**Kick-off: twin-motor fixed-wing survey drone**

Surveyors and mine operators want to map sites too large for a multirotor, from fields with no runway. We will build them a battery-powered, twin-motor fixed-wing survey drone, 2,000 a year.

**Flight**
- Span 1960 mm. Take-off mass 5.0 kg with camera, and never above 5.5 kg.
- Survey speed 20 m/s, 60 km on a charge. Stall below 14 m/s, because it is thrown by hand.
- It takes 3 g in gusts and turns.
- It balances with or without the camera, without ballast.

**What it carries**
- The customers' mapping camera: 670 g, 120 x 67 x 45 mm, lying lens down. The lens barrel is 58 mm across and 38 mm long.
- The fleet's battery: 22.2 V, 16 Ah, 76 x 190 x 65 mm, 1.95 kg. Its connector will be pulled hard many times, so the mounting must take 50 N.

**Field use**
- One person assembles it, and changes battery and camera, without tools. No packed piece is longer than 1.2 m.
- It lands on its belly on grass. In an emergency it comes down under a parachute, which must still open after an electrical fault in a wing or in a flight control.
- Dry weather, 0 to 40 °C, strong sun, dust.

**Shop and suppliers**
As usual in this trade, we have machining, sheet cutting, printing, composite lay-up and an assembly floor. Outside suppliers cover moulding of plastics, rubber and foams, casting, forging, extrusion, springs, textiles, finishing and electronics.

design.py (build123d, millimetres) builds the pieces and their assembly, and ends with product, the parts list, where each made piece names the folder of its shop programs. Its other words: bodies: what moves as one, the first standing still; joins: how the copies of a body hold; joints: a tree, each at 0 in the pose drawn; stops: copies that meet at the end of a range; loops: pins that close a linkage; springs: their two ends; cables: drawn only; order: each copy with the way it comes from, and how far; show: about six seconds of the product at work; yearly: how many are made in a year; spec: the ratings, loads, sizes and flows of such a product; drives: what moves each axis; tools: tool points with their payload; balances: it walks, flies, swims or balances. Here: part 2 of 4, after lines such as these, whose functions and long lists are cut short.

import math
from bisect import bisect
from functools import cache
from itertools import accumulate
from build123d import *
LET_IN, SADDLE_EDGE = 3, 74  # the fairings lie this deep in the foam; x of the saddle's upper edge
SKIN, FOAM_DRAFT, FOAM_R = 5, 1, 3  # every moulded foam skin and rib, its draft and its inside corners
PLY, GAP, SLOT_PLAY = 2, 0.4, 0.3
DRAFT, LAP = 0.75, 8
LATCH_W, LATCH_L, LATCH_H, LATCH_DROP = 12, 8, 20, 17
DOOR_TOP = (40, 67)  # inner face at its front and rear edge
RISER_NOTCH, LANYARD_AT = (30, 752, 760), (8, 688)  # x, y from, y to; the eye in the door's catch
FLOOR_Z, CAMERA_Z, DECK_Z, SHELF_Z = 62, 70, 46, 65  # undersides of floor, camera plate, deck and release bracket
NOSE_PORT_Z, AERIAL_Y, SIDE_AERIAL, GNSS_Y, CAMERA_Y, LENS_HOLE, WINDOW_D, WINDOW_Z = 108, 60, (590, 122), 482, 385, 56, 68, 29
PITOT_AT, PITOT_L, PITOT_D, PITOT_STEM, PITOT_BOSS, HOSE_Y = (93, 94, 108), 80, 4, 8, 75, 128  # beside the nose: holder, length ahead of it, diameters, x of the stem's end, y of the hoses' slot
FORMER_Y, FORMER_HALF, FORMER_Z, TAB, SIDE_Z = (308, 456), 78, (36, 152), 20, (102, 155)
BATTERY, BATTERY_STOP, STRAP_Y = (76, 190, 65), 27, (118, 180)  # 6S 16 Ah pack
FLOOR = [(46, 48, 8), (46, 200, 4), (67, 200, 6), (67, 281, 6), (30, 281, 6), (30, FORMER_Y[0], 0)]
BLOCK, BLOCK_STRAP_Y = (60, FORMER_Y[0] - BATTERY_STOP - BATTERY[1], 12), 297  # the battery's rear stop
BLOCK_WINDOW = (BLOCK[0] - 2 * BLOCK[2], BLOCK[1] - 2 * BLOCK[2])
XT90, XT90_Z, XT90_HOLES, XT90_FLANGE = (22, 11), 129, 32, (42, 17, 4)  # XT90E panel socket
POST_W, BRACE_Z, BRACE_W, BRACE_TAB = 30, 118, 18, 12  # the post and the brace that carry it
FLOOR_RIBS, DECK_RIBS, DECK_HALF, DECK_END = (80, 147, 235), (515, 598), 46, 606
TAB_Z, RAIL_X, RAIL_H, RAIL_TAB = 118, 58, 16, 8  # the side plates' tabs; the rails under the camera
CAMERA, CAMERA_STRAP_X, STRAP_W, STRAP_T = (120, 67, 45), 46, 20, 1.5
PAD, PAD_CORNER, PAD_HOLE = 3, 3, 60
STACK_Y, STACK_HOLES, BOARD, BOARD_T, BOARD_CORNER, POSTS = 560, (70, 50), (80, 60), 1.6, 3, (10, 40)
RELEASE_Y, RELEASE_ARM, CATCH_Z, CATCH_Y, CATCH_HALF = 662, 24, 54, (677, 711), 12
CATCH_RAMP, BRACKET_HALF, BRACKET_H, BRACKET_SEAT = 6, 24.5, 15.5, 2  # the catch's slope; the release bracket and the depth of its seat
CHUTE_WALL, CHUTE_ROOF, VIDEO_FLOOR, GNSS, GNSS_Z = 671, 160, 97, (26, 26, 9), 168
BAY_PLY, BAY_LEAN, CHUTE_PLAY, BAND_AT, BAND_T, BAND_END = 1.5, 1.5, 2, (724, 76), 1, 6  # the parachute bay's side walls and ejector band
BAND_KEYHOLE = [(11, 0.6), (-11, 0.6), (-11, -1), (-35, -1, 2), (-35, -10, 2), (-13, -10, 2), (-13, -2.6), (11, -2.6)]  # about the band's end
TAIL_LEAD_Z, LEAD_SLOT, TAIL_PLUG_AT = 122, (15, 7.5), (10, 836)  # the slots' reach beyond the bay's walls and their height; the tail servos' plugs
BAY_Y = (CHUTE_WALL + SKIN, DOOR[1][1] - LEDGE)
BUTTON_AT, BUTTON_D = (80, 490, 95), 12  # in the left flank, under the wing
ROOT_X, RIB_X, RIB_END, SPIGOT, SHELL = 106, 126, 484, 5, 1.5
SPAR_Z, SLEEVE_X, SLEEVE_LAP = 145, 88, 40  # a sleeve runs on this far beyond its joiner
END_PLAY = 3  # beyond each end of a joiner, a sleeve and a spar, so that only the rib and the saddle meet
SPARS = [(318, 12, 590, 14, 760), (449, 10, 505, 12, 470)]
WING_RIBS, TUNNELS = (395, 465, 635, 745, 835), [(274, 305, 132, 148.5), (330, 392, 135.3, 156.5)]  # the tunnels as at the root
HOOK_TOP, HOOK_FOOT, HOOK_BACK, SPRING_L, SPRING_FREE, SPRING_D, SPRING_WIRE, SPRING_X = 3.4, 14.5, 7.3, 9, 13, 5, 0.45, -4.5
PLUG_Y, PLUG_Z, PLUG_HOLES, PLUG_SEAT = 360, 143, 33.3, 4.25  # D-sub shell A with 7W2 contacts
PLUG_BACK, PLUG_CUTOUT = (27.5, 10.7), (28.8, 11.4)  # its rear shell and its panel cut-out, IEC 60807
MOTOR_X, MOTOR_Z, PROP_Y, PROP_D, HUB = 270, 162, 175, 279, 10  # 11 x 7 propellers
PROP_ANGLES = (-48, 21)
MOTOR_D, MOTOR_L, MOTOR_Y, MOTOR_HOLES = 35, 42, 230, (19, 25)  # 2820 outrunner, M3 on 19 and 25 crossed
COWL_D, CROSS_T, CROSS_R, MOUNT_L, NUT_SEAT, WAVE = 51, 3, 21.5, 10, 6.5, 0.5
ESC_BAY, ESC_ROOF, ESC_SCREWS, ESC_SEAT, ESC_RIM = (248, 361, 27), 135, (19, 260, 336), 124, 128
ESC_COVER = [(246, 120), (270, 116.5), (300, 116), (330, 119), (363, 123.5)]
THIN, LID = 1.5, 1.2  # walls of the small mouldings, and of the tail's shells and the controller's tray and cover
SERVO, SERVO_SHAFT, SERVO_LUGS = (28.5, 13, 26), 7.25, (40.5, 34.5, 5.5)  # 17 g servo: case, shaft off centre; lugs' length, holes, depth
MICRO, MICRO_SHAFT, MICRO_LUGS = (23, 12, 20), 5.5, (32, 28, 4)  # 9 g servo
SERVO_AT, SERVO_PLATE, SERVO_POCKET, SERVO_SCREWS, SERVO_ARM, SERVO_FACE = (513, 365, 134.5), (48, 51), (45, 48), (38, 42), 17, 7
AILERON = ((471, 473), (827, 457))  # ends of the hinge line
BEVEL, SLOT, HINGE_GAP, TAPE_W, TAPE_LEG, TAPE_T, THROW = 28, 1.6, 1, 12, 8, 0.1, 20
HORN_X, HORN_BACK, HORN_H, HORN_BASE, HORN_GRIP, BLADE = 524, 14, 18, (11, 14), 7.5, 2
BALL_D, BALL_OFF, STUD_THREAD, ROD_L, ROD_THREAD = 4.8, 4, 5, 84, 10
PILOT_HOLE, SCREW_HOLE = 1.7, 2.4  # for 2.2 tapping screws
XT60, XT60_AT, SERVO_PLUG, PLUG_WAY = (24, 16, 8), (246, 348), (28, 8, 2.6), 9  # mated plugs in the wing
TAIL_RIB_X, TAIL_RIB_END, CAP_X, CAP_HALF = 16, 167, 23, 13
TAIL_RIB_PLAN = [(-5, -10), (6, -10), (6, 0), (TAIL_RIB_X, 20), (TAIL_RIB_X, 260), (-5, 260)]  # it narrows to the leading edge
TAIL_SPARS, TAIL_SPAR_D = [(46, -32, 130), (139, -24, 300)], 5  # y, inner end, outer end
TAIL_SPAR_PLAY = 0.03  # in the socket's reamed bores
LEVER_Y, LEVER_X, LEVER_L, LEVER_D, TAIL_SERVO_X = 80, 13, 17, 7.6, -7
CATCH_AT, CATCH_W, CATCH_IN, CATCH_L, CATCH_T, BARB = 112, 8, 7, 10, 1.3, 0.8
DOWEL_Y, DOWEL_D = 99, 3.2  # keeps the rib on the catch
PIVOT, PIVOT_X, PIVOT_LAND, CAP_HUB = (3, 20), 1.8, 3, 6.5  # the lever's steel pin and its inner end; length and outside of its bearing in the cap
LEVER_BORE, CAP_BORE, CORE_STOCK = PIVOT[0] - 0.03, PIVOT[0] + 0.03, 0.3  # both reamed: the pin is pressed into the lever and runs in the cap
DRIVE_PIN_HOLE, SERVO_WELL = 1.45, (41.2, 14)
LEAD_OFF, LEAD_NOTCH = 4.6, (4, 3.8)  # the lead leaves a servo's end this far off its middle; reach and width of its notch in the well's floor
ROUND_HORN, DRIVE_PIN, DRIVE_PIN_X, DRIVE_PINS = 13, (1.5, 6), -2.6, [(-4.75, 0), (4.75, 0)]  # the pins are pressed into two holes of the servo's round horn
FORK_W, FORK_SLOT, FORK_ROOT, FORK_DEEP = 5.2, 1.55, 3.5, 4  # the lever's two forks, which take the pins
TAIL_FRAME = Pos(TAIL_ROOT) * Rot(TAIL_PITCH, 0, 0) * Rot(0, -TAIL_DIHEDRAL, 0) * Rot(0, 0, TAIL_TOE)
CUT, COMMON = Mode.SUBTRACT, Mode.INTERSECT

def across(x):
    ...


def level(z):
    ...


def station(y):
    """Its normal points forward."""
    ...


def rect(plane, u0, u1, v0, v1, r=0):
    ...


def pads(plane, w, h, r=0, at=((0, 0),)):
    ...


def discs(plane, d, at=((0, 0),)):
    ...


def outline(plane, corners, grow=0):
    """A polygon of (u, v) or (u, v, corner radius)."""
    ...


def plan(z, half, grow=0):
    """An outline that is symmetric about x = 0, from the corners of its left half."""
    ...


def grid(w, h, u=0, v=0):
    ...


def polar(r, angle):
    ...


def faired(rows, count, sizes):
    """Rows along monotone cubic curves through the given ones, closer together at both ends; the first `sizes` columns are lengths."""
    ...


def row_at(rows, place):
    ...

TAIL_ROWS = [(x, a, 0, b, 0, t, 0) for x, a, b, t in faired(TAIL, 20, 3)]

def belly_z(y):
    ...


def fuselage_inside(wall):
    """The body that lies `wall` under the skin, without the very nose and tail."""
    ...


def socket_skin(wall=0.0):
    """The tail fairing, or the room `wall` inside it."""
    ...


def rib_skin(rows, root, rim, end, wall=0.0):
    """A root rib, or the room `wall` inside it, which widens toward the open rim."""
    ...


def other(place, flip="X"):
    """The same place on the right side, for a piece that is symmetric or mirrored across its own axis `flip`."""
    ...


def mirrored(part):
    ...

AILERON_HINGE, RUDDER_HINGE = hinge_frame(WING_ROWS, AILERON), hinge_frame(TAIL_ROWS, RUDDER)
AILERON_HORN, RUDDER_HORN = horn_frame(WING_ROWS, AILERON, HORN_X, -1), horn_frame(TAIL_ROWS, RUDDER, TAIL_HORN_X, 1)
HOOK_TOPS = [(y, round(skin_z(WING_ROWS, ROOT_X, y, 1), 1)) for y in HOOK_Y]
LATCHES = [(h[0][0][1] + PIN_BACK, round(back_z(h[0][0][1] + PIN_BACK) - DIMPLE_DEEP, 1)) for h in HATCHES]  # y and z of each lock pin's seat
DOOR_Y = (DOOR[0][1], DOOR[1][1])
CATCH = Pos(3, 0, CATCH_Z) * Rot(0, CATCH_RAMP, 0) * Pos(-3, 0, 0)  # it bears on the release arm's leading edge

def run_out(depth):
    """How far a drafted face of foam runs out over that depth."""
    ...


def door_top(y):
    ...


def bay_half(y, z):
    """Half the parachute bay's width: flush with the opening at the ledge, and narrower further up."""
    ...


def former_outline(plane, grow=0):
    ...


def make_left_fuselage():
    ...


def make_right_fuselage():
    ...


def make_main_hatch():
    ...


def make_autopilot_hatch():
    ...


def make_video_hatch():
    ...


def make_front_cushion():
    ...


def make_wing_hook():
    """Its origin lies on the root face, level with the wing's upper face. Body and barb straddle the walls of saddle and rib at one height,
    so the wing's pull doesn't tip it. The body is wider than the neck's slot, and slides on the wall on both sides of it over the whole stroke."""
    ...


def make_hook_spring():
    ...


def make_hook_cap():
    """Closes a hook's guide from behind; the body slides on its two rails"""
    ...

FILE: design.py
# ================================================================ nacelle
CROSS_HOLES = [polar(CROSS_R, 45 + 90 * k) for k in range(4)]
BASE_HOLES = [polar(MOTOR_HOLES[k % 2] / 2, 45 + 90 * k) for k in range(4)]
ESC_BOSSES = grid(2 * ESC_SCREWS[0], ESC_SCREWS[2] - ESC_SCREWS[1], 0, (ESC_SCREWS[1] + ESC_SCREWS[2]) / 2)


def make_motor_mount():
    """A ring that is glued into the motor's well; z points forward"""
    with BuildPart() as p:
        extrude(discs(level(0), COWL_D - 0.1), MOUNT_L - 2, taper=0.6)
        extrude(discs(level(2), COWL_D - 4.4), MOUNT_L, taper=-1, mode=CUT)
        with BuildPart():
            extrude(discs(level(0), 9.6, CROSS_HOLES), MOUNT_L, taper=0.6)
            extrude(discs(level(0), COWL_D - 0.1), MOUNT_L, taper=0.6, mode=COMMON)
        with BuildSketch() as pockets:  # they keep the nuts from turning
            with PolarLocations(CROSS_R, 4, 45):
                RegularPolygon(2.92, 6, major_radius=False, rotation=30)
        extrude(pockets.sketch, NUT_SEAT, taper=0.6, mode=CUT)
        extrude(discs(level(NUT_SEAT), 3.4, CROSS_HOLES), MOUNT_L - NUT_SEAT, taper=0.6, mode=CUT)
        extrude(discs(level(0), 26), 2, mode=CUT)
        extrude(rect(level(0), -8, 8, -22, 0, 2), 2, mode=CUT)
    return p.part


def make_motor_cross():
    with BuildPart() as p:
        with BuildSketch() as s:
            for angle in (45, 135):
                SlotCenterToCenter(2 * CROSS_R, 7.4, rotation=angle)
            Circle(15.5)
            fillet([v for v in s.vertices() if Vector(v).length < 16], 2)
            with Locations(*CROSS_HOLES, *BASE_HOLES):
                Circle(1.7, mode=CUT)
            Circle(4.5, mode=CUT)
        extrude(amount=CROSS_T)
    return p.part


SPINNER_D, SPINNER_L, SPINNER_BORE, SPINNER_THREAD, TOMMY = 15, 24, 13, 10, (2.5, 18.5)
SPINNER_ARC = ((SPINNER_D / 2, 6), (5.9, 15.5), (1.6, SPINNER_L - 0.5))


def make_spinner_nut():
    with BuildPart() as p:
        with BuildSketch(Plane.XZ):
            with BuildLine():
                Polyline(SPINNER_ARC[2], (1, SPINNER_L), (0, SPINNER_L), (0, SPINNER_BORE + 1.5), (2.5, SPINNER_BORE), (2.5, SPINNER_THREAD), (3, SPINNER_THREAD), (3, 0),
                         (SPINNER_D / 2 - 0.3, 0), (SPINNER_D / 2, 0.3), SPINNER_ARC[0])
                ThreePointArc(*SPINNER_ARC)
            make_face()
        revolve(axis=Axis.Z)
        extrude(discs(Plane.XZ, TOMMY[0], [(0, TOMMY[1])]), 10, both=True, mode=CUT)
    return p.part


def make_controller_tray():
    """Glued to the roof of the controller bay; it carries the cover's screws"""
    y0, y1, half = ESC_BAY
    with BuildPart() as p:
        extrude(rect(level(ESC_ROOF), -half + 0.2, half - 0.2, y0 + 0.2, y1 - 20, 6), -LID)
        extrude(rect(level(ESC_ROOF), -9, 9, y0 - 5, y0 + 20, 3), -LID, mode=CUT)
        extrude(rect(level(ESC_ROOF), -14, 14, y1 - 38, y1, 3), -LID, mode=CUT)
        extrude(discs(level(ESC_ROOF - LID), 4.8, ESC_BOSSES), ESC_SEAT + THIN + LID - ESC_ROOF, taper=1)
        extrude(discs(level(ESC_SEAT + THIN), PILOT_HOLE + 0.1, ESC_BOSSES), ESC_ROOF - ESC_SEAT - THIN - LID, taper=0.6, mode=CUT)
    return p.part


def cover_body(wall=0.0):
    """The controller cover's outside, or the room `wall` inside it."""
    y0, y1, half = ESC_BAY
    with BuildPart() as p:
        with BuildSketch(across(-40)):
            with BuildLine():
                belly = Spline(*((y, z + wall) for y, z in ESC_COVER))
                Polyline(belly @ 1, (ESC_COVER[-1][0], 140), (ESC_COVER[0][0], 140), belly @ 0)
            make_face()
        extrude(amount=80, dir=(1, 0, 0))
        edge = 0.3 + wall
        extrude(rect(level(ESC_RIM + wall), -half + edge, half - edge, y0 + edge, y1 - edge, 6 - wall), -25, taper=1, mode=COMMON)
    return p.part


def make_controller_cover():
    with BuildPart() as p:
        add(cover_body())
        add(cover_body(LID), mode=CUT)
        extrude(discs(level(ESC_SEAT + THIN), 7.4, ESC_BOSSES), -12, taper=-1)
        add(cover_body(), mode=COMMON)
        extrude(discs(level(ESC_SEAT), 4.8, ESC_BOSSES), -12, taper=-1, mode=CUT)
        extrude(discs(level(ESC_SEAT), SCREW_HOLE, ESC_BOSSES), THIN, mode=CUT)
        extrude(pads(level(110), 16, 3, 1.4, [(x, 272 + 8.5 * k) for x in (-11, 11) for k in range(7)]), 13, mode=CUT)  # cooling slots
    return p.part


# ================================================================ servo mount and linkage
def lead_notch():
    """The way of the servo's lead and plug out of its tray."""
    with BuildPart() as p:
        extrude(rect(level(THIN), -SERVO_PLATE[0] / 2 - 1, SERVO_FACE - SERVO[2] + 1, -PLUG_WAY / 2, PLUG_WAY / 2), 9, taper=3)
    return p.part


def make_servo_tray():
    """Holds the servo by its case and lugs; z = 0 is the cover's outer face"""
    (length, width, height), lug = SERVO, SERVO_FACE - SERVO_LUGS[2]
    with BuildPart() as p:
        extrude(pads(level(THIN), *SERVO_PLATE, 3), THIN)
        extrude(discs(level(THIN), 4.8, grid(*SERVO_SCREWS)), 8, taper=1)
        for wall, mode in ((THIN + 0.3, Mode.ADD), (0.3, CUT)):
            depth = width + wall - 0.3
            extrude(rect(level(THIN), SERVO_FACE - height - wall, SERVO_FACE + 8 + wall, -length / 2 - wall, length / 2 + wall, wall if mode == Mode.ADD else 0), depth, taper=DRAFT, mode=mode)
            extrude(rect(level(THIN), SERVO_FACE + 2 - wall, SERVO_FACE + 6 + wall, -17 - wall, 17 + wall), depth, taper=DRAFT, mode=mode)
            extrude(rect(level(THIN), lug - 2 - wall, lug + wall, -SERVO_LUGS[0] / 2 - wall, SERVO_LUGS[0] / 2 + wall), depth, taper=DRAFT, mode=mode)
        extrude(discs(level(THIN), PILOT_HOLE + 0.1, grid(*SERVO_SCREWS)), 6.5, taper=0.6, mode=CUT)
        add(lead_notch(), mode=CUT)
    return p.part


def make_servo_cover():
    with BuildPart() as p:
        extrude(pads(level(0), *SERVO_PLATE, 3), THIN)
        extrude(discs(level(0), SCREW_HOLE, grid(*SERVO_SCREWS)), THIN, mode=CUT)
        extrude(pads(level(0), 5, 2 * SERVO_SHAFT + 22, 1.5, [(HORN_X - SERVO_AT[0], 0)]), THIN, mode=CUT)
    return p.part


HORN_EYE = (1 - HORN_BACK, HORN_H)


def make_horn():
    """The tongue passes through the foam into the back plate."""
    w, l = HORN_BASE
    with BuildPart() as p:
        extrude(rect(across(0), -l / 2, l / 2, 0, THIN + 0.1), w / 2, both=True, taper=0.6)
        extrude(outline(across(0), [(-l / 2, 1), (l / 2 - 1, 1), (HORN_EYE[0] + 2.2, HORN_H + 2), (HORN_EYE[0] - 2.6, HORN_H - 1.5)]), BLADE / 2, both=True)
        extrude(discs(across(0), 6.4, [HORN_EYE]), BLADE / 2, both=True)
        extrude(rect(across(0), -4, 4, -HORN_GRIP - THIN, 0.5), BLADE / 2, both=True)
        extrude(discs(across(0), 2.2, [HORN_EYE]), BLADE, both=True, mode=CUT)
    return p.part


def make_horn_plate():
    with BuildPart() as p:
        extrude(pads(level(0), *HORN_BASE, 1), THIN)
        extrude(pads(level(0), BLADE + 0.1, 8.1), THIN, mode=CUT)
    return p.part


def make_pushrod():
    """M2 at both ends."""
    with BuildPart() as p:
        extrude(discs(across(0), 2), ROD_L / 2, both=True)
    return p.part


# ================================================================ tail fittings
TAIL_LUGS = [(LEVER_Y - SERVO_SHAFT + s * SERVO_LUGS[1] / 2, 0) for s in (-1, 1)]
LUG_SEAT, WELL_AT = TAIL_SERVO_X - SERVO_LUGS[2] - 2, [(LEVER_Y - SERVO_SHAFT, 0)]
CATCH_SPAN = (CATCH_AT - CATCH_W / 2, CATCH_AT + CATCH_W / 2)
LEVER_BALL_X = LEVER_X + BLADE + BALL_OFF
LAND_X = (LEVER_BALL_X - PIVOT_LAND / 2, LEVER_BALL_X + PIVOT_LAND / 2)


def catch_notch():
    """The opening under the tail's catch, where a finger presses it."""
    with BuildPart() as p:
        extrude(rect(level(-CATCH_IN + 0.5), -CATCH_L, 12, CATCH_SPAN[0] - 1.2, CATCH_SPAN[1] + 1.2), -12, taper=-1)
    return p.part


@cache
def socket_well():
    with BuildPart() as p:
        extrude(rect(across(-1), CATCH_SPAN[0] - 3, CATCH_SPAN[1] + 3, -16, -CATCH_IN + CATCH_T + 3.4), -CATCH_L - 0.6, taper=1)
        add(socket_skin(THIN / 2), mode=COMMON)
    return p.part


@cache
def socket_webs():
    """They tie the spars' sockets to the shell"""
    with BuildPart() as p:
        extrude(pads(across(-1), 1.6, 34, at=[(y, 0) for y, _, _ in TAIL_SPARS]), -20, taper=0.6)
        add(socket_skin(THIN / 2), mode=COMMON)
    return p.part


@cache
def cored_tail_socket():
    """As it leaves the mould, with stock in the spars' bores."""
    a, b = CATCH_SPAN
    with BuildPart() as p:
        add(socket_skin())
        add(socket_skin(LID), mode=CUT)
        add(socket_webs())
        add(fuselage_inside(LET_IN).moved(TAIL_FRAME.inverse()), mode=CUT)
        add(socket_well())
        # the servo goes into its well from outside
        extrude(pads(across(-1), SERVO_WELL[0] + 2 * LID, SERVO_WELL[1] + 2 * LID, 2, WELL_AT), LUG_SEAT - THIN + 1, taper=0.6)
        extrude(pads(across(-1), 4, 5.6, at=[(TAIL_SPARS[0][0] + 4, 0)]), LUG_SEAT - THIN + 1, taper=0.6)
        extrude(discs(across(LUG_SEAT), 4.8, TAIL_LUGS), -6, taper=0.6)
        for y, inner, _ in TAIL_SPARS:
            extrude(discs(across(-1), TAIL_SPAR_D + 3.8, [(y, 0)]), inner + 1, taper=0.6)
            extrude(discs(across(inner / 2), TAIL_SPAR_D - 0.6, [(y, 0)]), -inner / 2, both=True, taper=-0.55, mode=CUT)
            extrude(discs(across(0), TAIL_SPAR_D + 1.4, [(y, 0)]), -0.9, taper=45, mode=CUT)
        extrude(pads(across(0), *SERVO_WELL, 0.8, WELL_AT), LUG_SEAT, taper=0.6, mode=CUT)
        extrude(pads(across(LUG_SEAT), SERVO[0] + 0.5, SERVO[1] + 0.5, 0.8, WELL_AT), -THIN, mode=CUT)
        notches = [(WELL_AT[0][0] - SERVO[0] / 2, s * LEAD_OFF) for s in (-1, 1)]  # the lead passes above the screw on the left side, and below it on the right
        extrude(pads(across(LUG_SEAT), 2 * LEAD_NOTCH[0], LEAD_NOTCH[1], 0.8, notches), -THIN, mode=CUT)
        extrude(discs(across(LUG_SEAT), PILOT_HOLE + 0.1, TAIL_LUGS), -6, taper=0.6, mode=CUT)
        extrude(discs(across(0), DOWEL_D + 0.1, [(DOWEL_Y, 0)]), -THIN, mode=CUT)
        # the catch: a sprung tongue with a finger pad and a barb
        extrude(rect(across(0), a - 1.2, b + 1.2, -CATCH_IN, -CATCH_IN + CATCH_T + 1.8), -CATCH_L, taper=1, mode=CUT)
        add(catch_notch(), mode=CUT)
        low, catch = -CATCH_IN, LID + 0.25
        extrude(outline(station(a), [(-CATCH_L - 0.5, low), (-4, low), (-3.4, low - 2.6), (-0.9, low - 2.6), (-0.6, low), (catch, low), (catch, low - BARB - 0.1), (catch + 0.6, low - BARB - 0.1),
                                     (catch + 3, low + 0.3), (catch + 3, low + CATCH_T - 0.2), (-CATCH_L - 0.5, low + CATCH_T)]), -CATCH_W)
    return p.part


@cache
def make_left_tail_socket():
    with BuildPart() as p:
        add(cored_tail_socket())
        for y, inner, _ in TAIL_SPARS:  # reamed
            extrude(discs(across(0), TAIL_SPAR_D, [(y, 0)]), inner, mode=CUT)
    return p.part


def make_right_tail_socket():
    return mirrored(make_left_tail_socket())


@cache
def tail_rib_walls():
    with BuildPart() as p:
        extrude(pads(across(1), 1.7, 30, at=[(LEVER_Y + s * (CAP_HALF - 0.8), 0) for s in (-1, 1)]), TAIL_RIB_X - 1, taper=DRAFT)
        add(rib_skin(TAIL_ROWS, 0, TAIL_RIB_X, TAIL_RIB_END, THIN / 2), mode=COMMON)
    return p.part

@cache
def make_left_tail_rib():
    with BuildPart() as p:
        add(rib_skin(TAIL_ROWS, 0, TAIL_RIB_X, TAIL_RIB_END))
        add(rib_skin(TAIL_ROWS, 0, TAIL_RIB_X, TAIL_RIB_END, LID), mode=CUT)
        extrude(outline(level(-20), TAIL_RIB_PLAN), 40, mode=COMMON)
        add(tail_rib_walls())
        extrude(discs(across(0), DOWEL_D, [(DOWEL_Y, 0)]), -THIN, taper=1)
        spars = [(y, 0) for y, _, _ in TAIL_SPARS]
        extrude(discs(across(1), TAIL_SPAR_D + 3.4, spars), TAIL_RIB_X - 1, taper=DRAFT)
        extrude(discs(across(0), TAIL_SPAR_D + 0.06, spars), TAIL_RIB_X, taper=-0.6, mode=CUT)
        extrude(discs(across(0), ROUND_HORN + 0.1, [(LEVER_Y, 0)]), THIN, mode=CUT)
        extrude(rect(across(TAIL_RIB_X), LEVER_Y - 10, LEVER_Y + 10, 7, 14), LEVER_X - 0.6 - TAIL_RIB_X, taper=3, mode=CUT)  # the lever's slot
        extrude(rect(across(0), CATCH_SPAN[0] - 0.3, CATCH_SPAN[1] + 0.3, -CATCH_IN - 0.1, -CATCH_IN + CATCH_T + 1.4), THIN, mode=CUT)
    return p.part


def make_right_tail_rib():
    return mirrored(make_left_tail_rib())


def cored_tail_lever():
    """As it leaves the mould. It turns about x; its two ribs bear on the root rib's wall, and its inner end clears the horn's screw."""
    with BuildPart() as p:
        extrude(discs(across(LEVER_X), ROUND_HORN), 0.3 - LEVER_X, taper=0.6)
        extrude(pads(across(LEVER_X), ROUND_HORN + 1, FORK_W), 0.3 - LEVER_X, taper=0.6, mode=COMMON)
        extrude(discs(across(LEVER_X), LEVER_D), 0.3 - LEVER_X, taper=0.6)
        extrude(pads(across(LEVER_X), 1.8, ROUND_HORN + 3, 0.5), LID + 0.2 - LEVER_X, taper=0.6)
        extrude(outline(across(LEVER_X), [(-6.5, 0), (6.5, 0), (3.1, LEVER_L), (-3.1, LEVER_L)]), BLADE)
        extrude(discs(across(LEVER_X), ROUND_HORN + 3.2), BLADE)
        extrude(discs(across(LEVER_X), 6.4, [(0, LEVER_L)]), BLADE)
        extrude(discs(across(LEVER_X), 2.2, [(0, LEVER_L)]), BLADE, mode=CUT)
        extrude(discs(across(LEVER_X + BLADE), LEVER_BORE - CORE_STOCK), -LEVER_X - BLADE, taper=0.6, mode=CUT)
        extrude(discs(across(0.3), 5.2), PIVOT_X - 0.3, mode=CUT)
        extrude(discs(across(LEVER_X + BLADE), LEVER_BORE + 1), -0.7, taper=45, mode=CUT)
        side = [(0, FORK_SLOT / 2 + 0.7), (1.1, FORK_SLOT / 2), (FORK_DEEP, FORK_SLOT / 2), (LEVER_X, FORK_SLOT / 2 - 0.1)]  # flared at the mouth, and drafted beyond the pin
        for s in (-1, 1):
            extrude(outline(station(s * FORK_ROOT), [*side, *((x, -z) for x, z in side[::-1])]), -s * ROUND_HORN / 2, mode=CUT)
    return p.part


def make_tail_lever():
    """The two steel pins of the servo's round horn enter its forks, whose radial slots take up any error in their pitch."""
    with BuildPart() as p:
        add(cored_tail_lever())
        extrude(discs(across(0), LEVER_BORE), LEVER_X + BLADE, mode=CUT)  # reamed
    return p.part


def cored_lever_cap():
    """As it leaves the mould, with stock in its bore."""
    thrust = LEVER_X + BLADE + 0.2
    with BuildPart() as p:
        extrude(pads(across(TAIL_RIB_X), 2 * CAP_HALF, 21, 1), CAP_X - TAIL_RIB_X, taper=1)
        extrude(pads(across(CAP_X), 2 * CAP_HALF - 2 * THIN, 21 - 2 * THIN, 1), TAIL_RIB_X + THIN - CAP_X, taper=1, mode=CUT)
        extrude(discs(across(TAIL_RIB_X), CAP_HUB), thrust - TAIL_RIB_X)
        extrude(discs(across(TAIL_RIB_X), CAP_HUB), LAND_X[1] - TAIL_RIB_X, taper=1)
        extrude(discs(across(thrust), CAP_BORE + 1), LAND_X[0] - thrust, taper=10, mode=CUT)
        extrude(discs(across(LAND_X[1]), CAP_BORE - CORE_STOCK), -PIVOT_LAND, taper=0.6, mode=CUT)
    return p.part


def make_lever_cap():
    """The lever's bearing. It lies in the pushrod's plane, so the rod doesn't tip the lever, and is short, so the forks can follow the servo's horn."""
    with BuildPart() as p:
        add(cored_lever_cap())
        extrude(discs(across(TAIL_RIB_X), CAP_BORE), CAP_X - TAIL_RIB_X, mode=CUT)  # reamed
    return p.part


def make_lock_pin():
    """Glued into a hatch's front edge; its arrow head is taken by the push latch."""
    neck = -LATCH_DROP - 1.4
    with BuildPart() as p:
        extrude(pads(station(0), 13, 2, 0.6, [(0, 1)]), 3, both=True, taper=0.6)
        extrude(outline(station(0), [(-1.5, 0.5), (-1.5, neck), (-2.1, neck), (-2.1, neck - 0.8), (-0.6, neck - 3.6), (0.6, neck - 3.6), (2.1, neck - 0.8),
                                     (2.1, neck), (1.5, neck), (1.5, 0.5)]), 2.5, both=True)
    return p.part


# ================================================================ plywood, bracket, pads and board
BETWEEN = (FORMER_Y[0] + PLY, FORMER_Y[1])
BRACE_Y = BETWEEN[0] + BRACE_W / 2
STACK = grid(*STACK_HOLES)
# Pads of the power board, plus and minus: the battery's pigtail, the wings' XT60 sockets, the servo regulator's XT30 and the avionics regulator's XH socket
BATTERY_PADS, LEFT_PADS, REGULATOR_PADS, AVIONICS_PADS = [(16, -21), (-3, -21)], [(33, 10.6), (33, 3.4)], [(-17, -23), (-12, -23)], [(-27, -23), (-24.5, -23)]
RIGHT_PADS, SENSE_PLUG, FUSE_PADS = [(-x, y) for x, y in LEFT_PADS], (-17, -14), [(s * x, 11) for s in (1, -1) for x in (12, 21.3)]
XT90_SCREWS = [(s * XT90_HOLES / 2, XT90_Z) for s in (-1, 1)]
RAIL_TAB_Z = CAMERA_Z - RAIL_H / 2
RELEASE_LUGS = [(s * MICRO_LUGS[1] / 2 - MICRO_SHAFT, RELEASE_Y) for s in (-1, 1)]


def make_former():
    """Drawn flat; the floor, the camera's plate and rails, the deck and the side plates are tabbed into it. The front one carries the battery socket on its post."""
    with BuildPart() as p:
        extrude(former_outline(level(0)), PLY)
        for s in (-1, 1):
            extrude(outline(level(0), [(s * x, z, r) for x, z, r in ((66, 81, 10), (66, 141, 10), (23, 141, 4), (23, 113, 4), (POST_W / 2, 101, 4), (POST_W / 2, 81, 6))]), PLY, mode=CUT)
        extrude(pads(level(0), BRACE_TAB + SLOT_PLAY, PLY + SLOT_PLAY, at=[(0, BRACE_Z + PLY / 2)]), PLY, mode=CUT)
        extrude(pads(level(0), XT90[0] + SLOT_PLAY, XT90[1] + SLOT_PLAY, at=[(0, XT90_Z)]), PLY, mode=CUT)
        extrude(discs(level(0), 3.4, XT90_SCREWS), PLY, mode=CUT)
        extrude(pads(level(0), 34, 15, 5, [(x, 57.5) for x in (-34, 34)]), PLY, mode=CUT)
        extrude(pads(level(0), TAB + SLOT_PLAY, PLY + SLOT_PLAY, at=[(0, z + PLY / 2) for z in (CAMERA_Z, FLOOR_Z, DECK_Z)]), PLY, mode=CUT)
        extrude(pads(level(0), 2 * PLY, TAB + SLOT_PLAY, at=[(s * FORMER_HALF, TAB_Z) for s in (-1, 1)]), PLY, mode=CUT)
        extrude(pads(level(0), PLY + SLOT_PLAY, RAIL_TAB + SLOT_PLAY, at=[(s * RAIL_X, RAIL_TAB_Z) for s in (-1, 1)]), PLY, mode=CUT)
    return p.part


def make_side_plate():
    """Drawn flat; it carries both joiners, and the leads that pass the camera are tied to it."""
    with BuildPart() as p:
        extrude(rect(level(0), *BETWEEN, *SIDE_Z), PLY)
        extrude(rect(level(0), FORMER_Y[0], FORMER_Y[1] + PLY, TAB_Z - TAB / 2, TAB_Z + TAB / 2), PLY)
        for y, joiner, *_ in SPARS:
            extrude(discs(level(0), joiner + SLOT_PLAY, [(y, SPAR_Z)]), PLY, mode=CUT)
        extrude(rect(level(0), PLUG_Y - 22, PLUG_Y + 66, 114, 150, 8), PLY, mode=CUT)
        extrude(pads(level(0), BRACE_TAB + SLOT_PLAY, PLY + SLOT_PLAY, at=[(BRACE_Y, BRACE_Z + PLY / 2)]), PLY, mode=CUT)
    return p.part


def make_socket_brace():
    """It lies flat behind the front former, just under the battery socket, and leads the plug's push and pull into both side plates."""
    with BuildPart() as p:
        extrude(pads(level(0), 2 * (FORMER_HALF - PLY), BRACE_W, at=[(0, BRACE_Y)]), PLY)
        extrude(pads(level(0), 2 * FORMER_HALF, BRACE_TAB, at=[(0, BRACE_Y)]), PLY)
        extrude(rect(level(0), -BRACE_TAB / 2, BRACE_TAB / 2, FORMER_Y[0], BETWEEN[0]), PLY)
    return p.part


def make_battery_floor():
    with BuildPart() as p:
        extrude(plan(0, FLOOR), PLY)
        extrude(rect(level(0), -TAB / 2, TAB / 2, FORMER_Y[0], FORMER_Y[0] + PLY), PLY)
        extrude(pads(level(0), 4, STRAP_W + 2, 1, [(s * (BATTERY[0] / 2 + 2), y) for s in (-1, 1) for y in STRAP_Y]), PLY, mode=CUT)
        for width, y0, y1 in ((56, 56, 76), (52, 90, 142), (56, 157, 230), (40, 245, 298)):
            extrude(rect(level(0), -width / 2, width / 2, y0, y1, 8), PLY, mode=CUT)
    return p.part


def make_camera_plate():
    with BuildPart() as p:
        extrude(rect(level(0), -CAMERA[0] / 2 - 4, CAMERA[0] / 2 + 4, *BETWEEN), PLY)
        extrude(rect(level(0), -TAB / 2, TAB / 2, FORMER_Y[0], FORMER_Y[1] + PLY), PLY)
        extrude(discs(level(0), 66, [(0, CAMERA_Y)]), PLY, mode=CUT)
        extrude(pads(level(0), STRAP_W + 2, 4, 1, grid(2 * CAMERA_STRAP_X, CAMERA[1] + 4, 0, CAMERA_Y)), PLY, mode=CUT)
        extrude(pads(level(0), 36, 20, 6, grid(60, 114, 0, sum(BETWEEN) / 2)), PLY, mode=CUT)
    return p.part


def make_camera_rail():
    """Drawn flat; it stands under one end of the camera and carries it to both formers."""
    with BuildPart() as p:
        extrude(rect(level(0), *BETWEEN, CAMERA_Z - RAIL_H, CAMERA_Z), PLY)
        extrude(rect(level(0), FORMER_Y[0], FORMER_Y[1] + PLY, RAIL_TAB_Z - RAIL_TAB / 2, RAIL_TAB_Z + RAIL_TAB / 2), PLY)
    return p.part


def make_lower_deck():
    with BuildPart() as p:
        extrude(rect(level(0), -DECK_HALF, DECK_HALF, FORMER_Y[1] + PLY, DECK_END), PLY)
        fillet(p.edges().filter_by(Axis.Z).group_by(Axis.Y)[-1], 8)
        extrude(rect(level(0), -TAB / 2, TAB / 2, FORMER_Y[1], FORMER_Y[1] + PLY), PLY)
        extrude(discs(level(0), 3.4, grid(*STACK_HOLES, 0, STACK_Y)), PLY, mode=CUT)
        for x0, x1, y0, y1 in ((0, 24, 468, 510), (-24, 24, 525, 593)):
            extrude(rect(level(0), x0, x1, y0, y1, 8), PLY, mode=CUT)
    return p.part


def make_upper_deck():
    with BuildPart() as p:
        extrude(pads(level(0), 92, 74, 10), PLY)
        extrude(discs(level(0), 3.4, STACK), PLY, mode=CUT)
        extrude(pads(level(0), 28, 46, 6), PLY, mode=CUT)
    return p.part


def make_release_bracket():
    """Glued into its seat in the parachute bay's front wall, which sets its height; the servo is screwed to it through the open door."""
    with BuildPart() as p:
        extrude(rect(level(SHELF_Z), -BRACKET_HALF, BRACKET_HALF, RELEASE_Y - 9, CHUTE_WALL, 0.5), THIN)
        extrude(rect(level(SHELF_Z + THIN), -BRACKET_HALF, BRACKET_HALF, CHUTE_WALL - THIN, CHUTE_WALL, 0.5), BRACKET_H - THIN, taper=0.6)
        extrude(discs(level(SHELF_Z + THIN), 4.5, RELEASE_LUGS), 4.5, taper=0.6)
        extrude(pads(level(SHELF_Z + THIN), 1.2, 7, at=[(u, y + 4.5) for u, y in RELEASE_LUGS]), 4, taper=0.6)
        extrude(pads(level(SHELF_Z), MICRO[0] + 0.4, MICRO[1] + 0.4, at=[(-MICRO_SHAFT, RELEASE_Y)]), THIN, mode=CUT)
        extrude(discs(level(SHELF_Z), PILOT_HOLE + 0.1, RELEASE_LUGS), 6, taper=0.6, mode=CUT)
    return p.part


def make_door_catch():
    """It lies aslant, as a ramp: the release arm swings in 1.5 under its high edge and wedges the door shut. The servo's end point is set to suit."""
    with BuildPart() as p:
        extrude(rect(level(0), -CATCH_HALF, CATCH_HALF, *CATCH_Y, 4), PLY)
        extrude(discs(level(0), 3, [LANYARD_AT]), PLY, mode=CUT)
    return p.part


def on_bay_wall(y, z):
    return Vector(bay_half(y, z), y, z)


def bay_wall_frame():
    """On the inner face of the parachute bay's left wall: x aft, y up."""
    front, rear, top = (on_bay_wall(y, z) for y, z in ((BAY_Y[0], CHUTE_ROOF), (BAY_Y[1], CHUTE_ROOF), (BAY_Y[0], CHUTE_ROOF + 1)))
    return Plane(front, rear - front, (rear - front).cross(top - front))


def make_bay_wall():
    """Drawn flat; it stands on the door's ledge and gives the parachute a smooth way out.
    From inside the bay, the ejector band's end is pushed through the keyhole's window and slid aft into its slit, where the band's pull holds it behind a lip."""
    flat = lambda y, z: tuple(round(v, 1) for v in bay_wall_frame().to_local_coords(on_bay_wall(y, z)))[:2]
    low, high = [], []
    for y, way in zip(BAY_Y, (1, -1)):  # it fits between the drafted faces of the foam
        foot, head = (run_out(bay_half(y, z) + BAY_PLY) for z in (door_top(y), CHUTE_ROOF))
        low.append((*flat(y + way * foot, door_top(y) + SKIN + foot), FOAM_R + 1))
        high.append(flat(y + way * head, CHUTE_ROOF))
    u, v = flat(*BAND_AT)
    with BuildPart() as p:
        extrude(outline(level(0), [*low, *high[::-1]]), BAY_PLY)
        extrude(outline(level(0), [(u + a, v + b, *r) for a, b, *r in BAND_KEYHOLE]), BAY_PLY, mode=CUT)
    return p.part


def make_battery_block():
    """Strapped in behind the battery, it leads the push of the launch into the former."""
    with BuildPart() as p:
        extrude(pads(level(0), *BLOCK[:2], PAD_CORNER), BLOCK[2])
        extrude(pads(level(0), *BLOCK_WINDOW, PAD_CORNER), BLOCK[2], mode=CUT)
    return p.part


def make_camera_window():
    with BuildPart() as p:
        extrude(discs(level(0), WINDOW_D), 0.5)
    return p.part


def make_camera_pad():
    with BuildPart() as p:
        extrude(pads(level(0), CAMERA[0], CAMERA[1], PAD_CORNER), PAD)
        extrude(discs(level(0), PAD_HOLE), PAD, mode=CUT)
    return p.part


def make_autopilot_pad():
    with BuildPart() as p:
        extrude(pads(level(0), 44, 66, PAD_CORNER), PAD)
    return p.part


def make_power_board():
    with BuildPart() as p:
        extrude(pads(level(0), *BOARD, BOARD_CORNER), BOARD_T)
        for d, at in ((3.2, STACK), (4.4, BATTERY_PADS), (4.5, LEFT_PADS + RIGHT_PADS), (1.8, REGULATOR_PADS)):
            extrude(discs(level(0), d, at), BOARD_T, mode=CUT)
        extrude(pads(level(0), 6, 2, 0.99, FUSE_PADS), BOARD_T, mode=CUT)  # for the blades of the wings' fuses
    return p.part


# ================================================================ bought parts
def make_joiner(number):
    _, d, length, _, _ = SPARS[number]
    with BuildPart() as p:
        extrude(discs(across(0), d - 0.1), length / 2, both=True)
        extrude(discs(across(0), d - 2), length / 2, both=True, mode=CUT)
        chamfer(p.edges().filter_by(GeomType.CIRCLE).group_by(SortBy.RADIUS)[-1], 0.5)
    return p.part


def make_spar(number):
    """A sleeve for the joiner, bonded on the outer spar, whose plugged end stops the joiner; the outer spar is drawn solid"""
    _, d, length, sleeve, end = SPARS[number]
    with BuildPart() as p:
        extrude(discs(across(SLEEVE_X), sleeve), length / 2 + SLEEVE_LAP - SLEEVE_X)
        extrude(discs(across(SLEEVE_X), d), end - SLEEVE_X)
        extrude(discs(across(SLEEVE_X), d), length / 2 + END_PLAY - SLEEVE_X, mode=CUT)
        chamfer(p.edges().filter_by(GeomType.CIRCLE).group_by(Axis.X)[0], 0.3)
    return p.part


def make_tail_spar(number):
    """A tube with plugged ends, drawn solid"""
    _, inner, end = TAIL_SPARS[number]
    with BuildPart() as p:
        extrude(discs(across(inner), TAIL_SPAR_D - TAIL_SPAR_PLAY), end - inner)
        chamfer(p.edges().filter_by(GeomType.CIRCLE).sort_by(Axis.X)[0], 0.6)
    return p.part


ADAPTER_L, STUD_L, BEARING_Z = 8, 18.5, (1.5, 28)
CIRCLIP, CIRCLIP_Z = (4.8, 7, 0.6), BEARING_Z[0] - 0.65  # DIN 471 for a shaft of 5: groove, outside, thickness; it lies behind the rear bearing


def make_motor_stator():
    """Base, bearing tube and twelve wound teeth; z points forward."""
    with BuildPart() as p:
        extrude(discs(level(0), MOTOR_D), 7)
        extrude(rect(level(0), -6, 6, -21.5, -12, 1), 6)  # the phases leave here
        extrude(discs(level(7), 14), 26)
        with BuildSketch(level(12)):
            with PolarLocations(9.5, 12):
                Rectangle(7, 3.2)
            with PolarLocations(13.3, 12):
                Rectangle(1.1, 5.4)
        extrude(amount=20)
        extrude(discs(level(0), 8), 33, mode=CUT)
        extrude(discs(level(0), 11), BEARING_Z[0] + 5, mode=CUT)
        extrude(discs(level(BEARING_Z[1]), 11), 5, mode=CUT)
        extrude(discs(level(0), 3, BASE_HOLES), 6.5, mode=CUT)
    return p.part


def make_motor_bearing():
    with BuildPart() as p:
        extrude(discs(level(0), 11), 5)
        extrude(discs(level(0), 5.04), 5, mode=CUT)
    return p.part


def make_motor_rotor():
    """The steel can with its fourteen magnets."""
    with BuildPart() as p:
        extrude(discs(level(8), MOTOR_D), MOTOR_L - 13)
        extrude(discs(level(8), MOTOR_D - 2.4), MOTOR_L - 13, mode=CUT)
        with BuildSketch(level(12)):
            with PolarLocations(15.4, 14):
                Rectangle(2.2, 5.2)
        extrude(amount=20)
    return p.part


def make_motor_bell():
    """The spoked end bell with the shaft, the propeller's seat and its M6 stud."""
    with BuildPart() as p:
        extrude(discs(level(MOTOR_L - 5), MOTOR_D), 5)
        chamfer(p.edges().sort_by(Axis.Z)[-1], 2)
        extrude(discs(level(MOTOR_L - 5), 6, [polar(12.3, 60 * k) for k in range(6)]), 5, mode=CUT)
        extrude(discs(level(MOTOR_L), 18), ADAPTER_L, taper=4)
        extrude(discs(level(MOTOR_L + ADAPTER_L), 6), STUD_L)
        extrude(discs(level(0), 5), MOTOR_L - 5)
        extrude(discs(level(CIRCLIP_Z), 5), CIRCLIP[2] + 0.1, mode=CUT)
        extrude(discs(level(CIRCLIP_Z), CIRCLIP[0]), CIRCLIP[2] + 0.1)
        extrude(discs(level(BEARING_Z[1] + 5.05), 7), 5)
    return p.part


def make_motor_circlip():
    """It hands the propeller's pull to the rear bearing; drawn as a plain ring"""
    groove, outside, thick = CIRCLIP
    with BuildPart() as p:
        extrude(discs(level(0), outside), thick)
        extrude(discs(level(0), groove), thick, mode=CUT)
    return p.part


BLADE_ROWS = [(5, 11, 6, 20), (14, 12, 5, 32), (28, 19, 3.6, 38), (48, 25, 3, 30), (72, 25, 2.4, 21.5), (100, 19, 1.8, 16), (124, 12, 1.3, 13), (PROP_D / 2, 5, 0.9, 11.5)]  # radius, chord, thickness, angle


@cache
def make_left_propeller():
    """z points forward; its outer blade goes down."""
    sections = []
    for radius, chord, thick, angle in faired(BLADE_ROWS, 12, 2):
        (cos, sin), rim = polar(1, -angle), [(-chord / 2, -0.2), (-chord / 6, -thick / 3), (chord / 2, -0.2), (chord / 2, 0.2), (-chord / 6, thick * 2 / 3), (-chord / 2, 0.2)]
        a, b, c, d, e, f = ((radius, u * cos - v * sin, u * sin + v * cos) for u, v in rim)
        sections.append(Wire([Edge.make_spline([a, b, c], parameters=[0, 0.4, 1]), Edge.make_line(c, d), Edge.make_spline([d, e, f], parameters=[0, 0.6, 1]), Edge.make_line(f, a)]))
    blade = Solid.make_loft(sections)
    with BuildPart() as p:
        extrude(discs(level(0), 18), HUB / 2, both=True)
        add([blade, blade.rotate(Axis.Z, 180)])
        extrude(discs(level(0), 6.05), HUB, both=True, mode=CUT)
    return p.part


def make_right_propeller():
    return mirrored(make_left_propeller())


def make_servo_case(size=SERVO, shaft=SERVO_SHAFT, lugs=SERVO_LUGS):
    """The origin lies where the shaft leaves the case."""
    length, width, height = size
    with BuildPart() as p:
        extrude(pads(level(0), length, width, 1, [(-shaft, 0)]), -height)
        extrude(pads(level(-lugs[2]), lugs[0], width - 1, 1, [(-shaft, 0)]), -2)
        extrude(discs(level(0), width - 2), 2)
        extrude(discs(level(-lugs[2]), 2.3, [(-shaft + s * lugs[1] / 2, 0) for s in (-1, 1)]), -2, mode=CUT)
        extrude(discs(level(2), 5.9), -6, mode=CUT)
    return p.part


def servo_shaft(top):
    with BuildPart() as p:
        extrude(discs(level(-3.95), 5.8), top + 3.95)
        extrude(discs(level(2.2), 7.5), top - 2.2)
    return p.part


def make_servo_arm():
    with BuildPart() as p:
        add(servo_shaft(3 + BLADE))
        extrude(outline(level(3), [(-3.6, 0), (3.6, 0), (2.8, -SERVO_ARM - 3, 2.4), (-2.8, -SERVO_ARM - 3, 2.4)]), BLADE)
        extrude(discs(level(3), 2.1, [(0, -SERVO_ARM)]), BLADE, mode=CUT)
    return p.part


def make_servo_disc():
    """The round horn, with the head of its screw."""
    top = -TAIL_SERVO_X - 0.2
    with BuildPart() as p:
        add(servo_shaft(top))
        extrude(discs(level(top), ROUND_HORN), -2.4)
        extrude(discs(level(top), 4.4), 1.4)
        extrude(discs(level(top), DRIVE_PIN_HOLE, DRIVE_PINS), -2.4, mode=CUT)
    return p.part


def make_dowel_pin(d, length):
    """ISO 2338"""
    with BuildPart() as p:
        extrude(discs(level(0), d), length)
        chamfer(p.edges().filter_by(GeomType.CIRCLE), d / 10)
    return p.part


RELEASE_FACE = SHELF_Z - MICRO_LUGS[2] - 2


def make_release_arm():
    top = RELEASE_FACE - CATCH_Z + 0.05
    with BuildPart() as p:
        add(servo_shaft(top + BLADE))
        extrude(outline(level(top), [(-3.6, 0), (-2.6, -RELEASE_ARM, 2.2), (2.6, -RELEASE_ARM, 2.2), (3.6, 0)]), BLADE)
    return p.part


def make_ball_stud():
    with BuildPart() as p:
        Sphere(BALL_D / 2)
        extrude(discs(level(-1.5), 2.4), 1.5 - BALL_OFF)
        with BuildSketch(level(-BALL_OFF)):
            RegularPolygon(2, 6, major_radius=False)
        extrude(amount=0.8)
        extrude(discs(level(-BALL_OFF), 2), -STUD_THREAD)
    return p.part


def make_ball_link():
    with BuildPart() as p:
        extrude(discs(level(0), 7), 1.3, both=True)
        extrude(discs(across(3.2), 4), 10.8)
        Sphere(BALL_D / 2 + 0.04, mode=CUT)
        extrude(discs(across(14), 2), -10, mode=CUT)
    return p.part


def make_root_plug(male):
    """D-sub 7W2; z points at its mate."""
    contacts = [(3.6, [(-6.9, 0), (6.9, 0)]), (1, [(-2.7, -1.4), (0, -1.4), (2.7, -1.4), (-1.4, 1.4), (1.4, 1.4)])]
    with BuildPart() as p:
        extrude(pads(level(0), 39.1, 12.5, 1), 1)
        extrude(pads(level(0), *PLUG_BACK, 2), -8)
        extrude(pads(level(1), *((26.2, 9.5, 2.5) if male else (24.6, 7.9, 1.9))), 6)
        if male:
            extrude(pads(level(1), 25.2, 8.4, 2), 6, mode=CUT)
        for d, at in contacts:
            extrude(discs(level(1), d if male else d + 0.04, [(x, -y if male else y) for x, y in at]), 5.5 if male else 6, mode=Mode.ADD if male else CUT)
        extrude(discs(level(0), 3.05, [(s * PLUG_HOLES / 2, 0) for s in (-1, 1)]), 1, mode=CUT)
    return p.part


def make_push_latch():
    with BuildPart() as p:
        extrude(pads(level(0), LATCH_W, LATCH_L), LATCH_H - 10)
        for s in (-1, 1):  # sprung jaws
            extrude(outline(station(0), [(s * x, LATCH_H + z) for x, z in ((2.15, -10), (3.15, -10), (3.15, 0), (2.3, 0), (1.55, -0.9), (1.55, -1.38), (2.15, -1.38))]), 2.5, both=True)
    return p.part


def make_unit(w, l, h, r=2, sockets=()):
    """A cased module that stands on z = 0; sockets are (x, y, width, length) on its top."""
    with BuildPart() as p:
        extrude(pads(level(0), w, l, r), h)
        for x, y, a, b in sockets:
            extrude(pads(level(h), a, b, at=[(x, y)]), -3, mode=CUT)
    return p.part


def make_arming_button():
    with BuildPart() as p:
        extrude(discs(level(0), BUTTON_D), 14.5)
        extrude(discs(level(0), 8), 15.5)
    return p.part


def make_pitot_probe():
    """The origin lies in its holder. The open tip takes the ram pressure to the straight nipple, the ring of holes the static pressure to the lower one."""
    with BuildPart() as p:
        extrude(discs(station(10), PITOT_D), PITOT_L + 10)
        fillet(p.edges().sort_by(Axis.Y)[0], 1)
        extrude(discs(station(10), 2.4), -8)
        extrude(rect(across(0), 7.5, 10, -6.5, 0), 1.4, both=True)
        extrude(discs(station(10), 2.4, [(0, -5)]), -8)
        extrude(discs(station(18), 1.4), PITOT_L + 18, mode=CUT)
        extrude(discs(station(18), 1.4, [(0, -5)]), 9, mode=CUT)
        for angle in (0, 90, 180, 270):
            extrude(discs(Plane(Pos(0, 6 * PITOT_D - PITOT_L, 0) * Rot(0, angle, 0)).offset(PITOT_D / 2), 0.8), -0.7, mode=CUT)
    return p.part


def make_pitot_holder():
    with BuildPart() as p:
        extrude(discs(across(0), PITOT_STEM), PITOT_BOSS - PITOT_AT[0])
        extrude(discs(station(0), PITOT_STEM + 0.6), 7, both=True)
        extrude(discs(station(0), PITOT_D), 7, both=True, mode=CUT)
    return p.part


def make_airspeed_sensor():
    """With the nipples of its two hoses."""
    with BuildPart() as p:
        add(make_unit(*SENSOR, 2, [(0, 6, 8, 4)]))
        extrude(discs(station(-SENSOR[1] / 2), 2.4, SENSOR_PORTS), 5)
    return p.part


def make_battery_socket():
    """XT90E; its flange bears on z = 0, and z points at the plug."""
    with BuildPart() as p:
        extrude(pads(level(0), *XT90_FLANGE[:2], 4), -XT90_FLANGE[2])
        extrude(pads(level(0), *XT90, 2), 11, both=True)
        extrude(pads(level(11), XT90[0] - 3, XT90[1] - 3, 1), -10, mode=CUT)
        extrude(discs(level(0), 3, [(x, 0) for x, _ in XT90_SCREWS]), -XT90_FLANGE[2], mode=CUT)
    return p.part


def make_battery_plug():
    """XT90-S, in the socket's frame; it is a tight push fit."""
    with BuildPart() as p:
        extrude(pads(level(11), *XT90, 2), 20)
        extrude(pads(level(11), XT90[0] - 2.96, XT90[1] - 2.96, 1), -9.5)
    return p.part


def make_battery():
    with BuildPart() as p:
        extrude(rect(station(0), -BATTERY[0] / 2, BATTERY[0] / 2, 0, BATTERY[2], 4), BATTERY[1] / 2, both=True)
    return p.part


def make_strap(width, height, corner=4):
    with BuildPart() as p:
        for grow, mode in ((STRAP_T, Mode.ADD), (0, CUT)):
            extrude(outline(station(0), [(-width / 2, 0), (width / 2, 0), (width / 2, height, corner), (-width / 2, height, corner)], grow), STRAP_W / 2, both=True, mode=mode)
    return p.part


def make_camera():
    """It lies on its face, lens down."""
    with BuildPart() as p:
        extrude(pads(level(0), *CAMERA[:2]), CAMERA[2])
        fillet(p.edges().filter_by(Axis.X), 4)
        extrude(discs(level(0), 58), -38)
        extrude(discs(level(-38), 44), 3, mode=CUT)
    return p.part


def chute_section(y, grow=0, low=50):
    """Across the packed parachute."""
    (a, z0), (b, z1) = ((bay_half(y, z) - CHUTE_PLAY + grow, z) for z in (low, CHUTE_ROOF - CHUTE_PLAY + grow))
    return outline(station(y), [(-a, z0), (a, z0), (b, z1, 10 + grow), (-b, z1, 10 + grow)])


def make_parachute():
    """Packed; it lies on the door, clear of the bay's four walls."""
    top, rest, front, rear = CHUTE_ROOF - CHUTE_PLAY, (CATCH * Pos(-CATCH_HALF, 0, PLY)).position.Z, BAY_Y[0] + CHUTE_PLAY, BAY_Y[1] - CHUTE_PLAY
    meets = row_at(list(zip(DOOR_TOP, DOOR_Y)), rest)[1]
    with BuildPart() as p:
        loft([chute_section(y) for y in BAY_Y])
        extrude(outline(across(-50), [(front, rest, 1), (meets, rest), (rear, door_top(rear), 3), (rear, top + 2, 10), (front, top + 2, 10)]), 100, mode=COMMON)
    return p.part


def make_ejector_band():
    """Stretched over the parachute to twice its length; each end is sewn into a roll, which is buttoned through a bay wall's keyhole."""
    y, z = BAND_AT
    edges, half = (y - STRAP_W / 2, y + STRAP_W / 2), bay_half(y, z)
    with BuildPart() as p:
        loft([chute_section(v, BAND_T, z - BAND_T / 2) for v in edges])
        extrude(pads(level(z), 2 * half + 12, STRAP_W, at=[(0, y)]), BAND_T / 2, both=True)
        for s in (-1, 1):
            extrude(discs(station(y), BAND_END, [(s * (half + BAY_PLY + BAND_END / 2 + 1), z)]), STRAP_W / 2, both=True)
        loft([chute_section(v) for v in BAY_Y], mode=CUT)
    return p.part


def make_tape(length, hinge):
    """A hinge of two tapes that stick to each other in the gap: one on the upper face, one folded into the bevel. Either way, a load finds one of them in shear."""
    down = hinge.to_local_coords(hinge.origin + (0, 0, -1))
    plumb = math.degrees(math.atan2(down.Z, down.Y))
    step = lambda at, far, angle: tuple(a + b for a, b in zip(at, polar(far, angle)))

    def fold(inset):
        front, rear = step((inset - HINGE_GAP / 2, 0), inset, plumb), step((HINGE_GAP / 2 - inset, 0), inset, plumb)
        knee = step(rear, 1 - inset / 2, plumb)
        return [step(front, TAPE_LEG, plumb), front, rear, knee, step(knee, TAPE_LEG - 1, plumb + BEVEL)]

    with BuildPart() as p:
        extrude(pads(level(0), length, TAPE_W), TAPE_T)
        extrude(outline(across(0), [*fold(0), *fold(TAPE_T)[::-1]]), length / 2, both=True)
    return p.part


def make_post(length, stud):
    with BuildPart() as p:
        with BuildSketch():
            RegularPolygon(2.75, 6, major_radius=False)
        extrude(amount=length)
        if stud:
            extrude(discs(level(0), 3), -stud)
        extrude(discs(level(length), 3), -min(length, 10), mode=CUT)
    return p.part

def make_cap_screw(length):
    """ISO 4762 M3"""
    with BuildPart() as p:
        extrude(discs(level(0), 5.5), 3)
        extrude(discs(level(0), 3), -length)
        with BuildSketch(level(3)):
            RegularPolygon(1.25, 6, major_radius=False)
        extrude(amount=-1.65, mode=CUT)
    return p.part


def make_tapping_screw():
    """2.2 x 6.5, pan head"""
    with BuildPart() as p:
        revolve(outline(Plane.XZ, [(0, -6.5), (0.2, -6.5), (1.1, -4.74), (1.1, 0), (2.1, 0), (2.1, 1.06), (1.4, 1.83), (0, 1.83)]), Axis.Z)
        for w, l in ((2.2, 0.5), (0.5, 2.2)):
            extrude(pads(level(1.83), w, l), -1, mode=CUT)
    return p.part


def make_lock_nut(d):
    """ISO 10511"""
    flats, metal, height = {2: (4, 1.6, 2.2), 3: (5.5, 2.4, 4)}[d]
    with BuildPart() as p:
        with BuildSketch():
            RegularPolygon(flats / 2, 6, major_radius=False)
        extrude(amount=metal)
        extrude(discs(level(0), 0.95 * flats), height)
        extrude(discs(level(0), d), height, mode=CUT)
    return p.part


def make_wave_washer():
    """DIN 137 M3, pressed flat"""
    with BuildPart() as p:
        extrude(discs(level(0), 7), WAVE)
        extrude(discs(level(0), 3.2), WAVE, mode=CUT)
    return p.part


# ================================================================ places
HERE = Location()
OUTWARD, INWARD, FORWARD, FLIPPED = Plane.YZ.location, Plane((0, 0, 0), (0, 1, 0), (-1, 0, 0)).location, Rot(90, 0, 0), Rot(180, 0, 0)
LYING = Plane.XZ.location


def pair(*places, flip="X"):
    """The left places, then the right ones."""
    return [*places, *(other(p, flip) for p in places)]


MOTOR = Pos(MOTOR_X, MOTOR_Y, MOTOR_Z) * FORWARD
MOTORS = pair(MOTOR)
ROTORS = [m * Rot(0, 0, -a) for m, a in zip(MOTORS, PROP_ANGLES)]
WING_SERVO = Pos(SERVO_AT[0] + SERVO_FACE, SERVO_AT[1] + SERVO_SHAFT, SERVO_AT[2] + THIN + SERVO[1] / 2) * OUTWARD
TAIL_SERVO = TAIL_FRAME * Pos(TAIL_SERVO_X, LEVER_Y, 0) * OUTWARD
RELEASE_SERVO = Pos(0, RELEASE_Y, RELEASE_FACE) * FLIPPED
LEVER = TAIL_FRAME * Pos(0, LEVER_Y, 0)
HORNS = [AILERON_HORN, TAIL_FRAME * RUDDER_HORN]
# Ball studs, all pointing outboard: servo arm and horn of the aileron, lever and horn of the ruddervator
STUDS = [WING_SERVO * Pos(0, -SERVO_ARM, 3 + BLADE + BALL_OFF), Pos((AILERON_HORN * Pos(-BLADE / 2 - BALL_OFF, *HORN_EYE)).position) * OUTWARD,
         LEVER * Pos(LEVER_BALL_X, 0, LEVER_L) * OUTWARD, HORNS[1] * Pos(BLADE / 2 + BALL_OFF, *HORN_EYE) * OUTWARD]


def link_frame(stud, mate):
    along = (mate.position - stud.position).normalized()
    axis = Plane(stud).z_dir
    return Plane(stud.position, along, axis - along * axis.dot(along)).location


LINKS = [link_frame(STUDS[k], STUDS[k ^ 1]) for k in range(4)]
RODS = [LINKS[k] * Pos((STUDS[k].position - STUDS[k + 1].position).length / 2, 0, 0) for k in (0, 2)]
HOOKS = [Pos(ROOT_X, y, z) for y, z in HOOK_TOPS]
SPRING_AT = Pos(SPRING_X, 0, -HOOK_FOOT - SPRING_L)
PLUGS = [Pos(ROOT_X - PLUG_SEAT, PLUG_Y, PLUG_Z) * OUTWARD, Pos(ROOT_X + PLUG_SEAT, PLUG_Y, PLUG_Z) * INWARD]
DOOR_HINGE = (0, DOOR_Y[1] + GAP / 2, belly_z(DOOR_Y[1]))
BAY_WALL = bay_wall_frame().location
XT90_AT = Pos(0, FORMER_Y[0] + PLY, XT90_Z) * FORWARD
BOARD_Z = DECK_Z + PLY + POSTS[0]
UPPER_Z = BOARD_Z + BOARD_T + POSTS[1]
TOP_Z = UPPER_Z + PLY
POST_AT = grid(*STACK_HOLES, 0, STACK_Y)
TAPES = (AILERON[1][0] - AILERON[0][0] - 6, 290)
ESC, ESC_Y, PILOT = (26, 52, 9), 293, (46, 72, 16)
FLOOR_TOP = FLOOR_Z + PLY
MONITOR, MONITOR_AT, RADIO, RADIO_AT = (22, 40, 7), (-54, 256), (26, 50, 12), (53.5, 254)
SENSOR, SENSOR_AT, SENSOR_PORTS = (20, 22, 12), (56, 214), [(3, 8), (-3, 4)]
REGULATOR, REGULATOR_AT, AVIONICS, AVIONICS_AT = (24, 44, 12), (-16, 487), (14, 30, 7), (-37, 480)
TUNNEL_FLOOR = TUNNELS[1][2] + run_out(XT60_AT[0] - RIB_X + SPIGOT)
CONTROLLER_PLUG = Pos(*XT60_AT, TUNNEL_FLOOR) * Rot(0, -FOAM_DRAFT, 0)
# Three-pin plugs: the throttle's on the controller's plug, the aileron servo's in its way beside the tray
SERVO_PLUGS = [CONTROLLER_PLUG * Pos(0, 0, XT60[2]), Pos(SERVO_AT[0] - 42, SERVO_AT[1], SERVO_AT[2] + 7 - SERVO_PLUG[2])]
TAIL_PLUG = Pos(*TAIL_PLUG_AT, VIDEO_FLOOR + run_out(TAIL_PLUG_AT[0])) * Rot(0, -FOAM_DRAFT, 0) * Rot(0, 0, 90)

if __name__ == "__main__":
    former, side_plate, hook, spring, cap, pin, latch = make_former(), make_side_plate(), make_wing_hook(), make_hook_spring(), make_hook_cap(), make_lock_pin(), make_push_latch()
    mount, cross, spinner, stator, rotor, bell, bearing = make_motor_mount(), make_motor_cross(), make_spinner_nut(), make_motor_stator(), make_motor_rotor(), make_motor_bell(), make_motor_bearing()
    esc_tray, esc_cover, servo_tray, servo_cover = make_controller_tray(), make_controller_cover(), make_servo_tray(), make_servo_cover()
    case, arm, disc, horn, plate, lever, lever_cap = make_servo_case(), make_servo_arm(), make_servo_disc(), make_horn(), make_horn_plate(), make_tail_lever(), make_lever_cap()
    stud, link, rod, tapping, wave = make_ball_stud(), make_ball_link(), make_pushrod(), make_tapping_screw(), make_wave_washer()
    m3x6, m3x8, m3x12, m2_nut, m3_nut = make_cap_screw(6), make_cap_screw(8), make_cap_screw(12), make_lock_nut(2), make_lock_nut(3)
    short_post, long_post = make_post(POSTS[0], 0), make_post(POSTS[1], 6)
    spars, tail_spars, tapes, plugs = [make_spar(k) for k in (0, 1)], [make_tail_spar(k) for k in (0, 1)], [make_tape(*t) for t in zip(TAPES, (AILERON_HINGE, RUDDER_HINGE))], [make_root_plug(m) for m in (False, True)]
    esc, battery_strap, camera_strap = make_unit(*ESC), make_strap(BATTERY[0], PLY + BATTERY[2]), make_strap(CAMERA[1], PLY + PAD + CAMERA[2])
    rail, bay_wall, drive_pin, xt60, servo_plug = make_camera_rail(), make_bay_wall(), make_dowel_pin(*DRIVE_PIN), make_unit(*XT60), make_unit(*SERVO_PLUG, 0.5)
    pivot_pin, circlip = make_dowel_pin(*PIVOT), make_motor_circlip()
    right_tail = other(TAIL_FRAME)
    assembly = Compound(children=[
        HERE * make_left_fuselage(),  # Left fuselage-1
        HERE * make_right_fuselage(),  # Right fuselage-1
        HERE * make_main_hatch(),  # Main hatch-1
        HERE * make_autopilot_hatch(),  # Autopilot hatch-1
        HERE * make_video_hatch(),  # Video hatch-1
        *[Pos(0, y, z) * pin for y, z in LATCHES],  # Lock pin
        *[Pos(0, y, z - LATCH_DROP - LATCH_H) * latch for y, z in LATCHES],  # Push latch
        HERE * make_front_cushion(),  # Front cushion-1
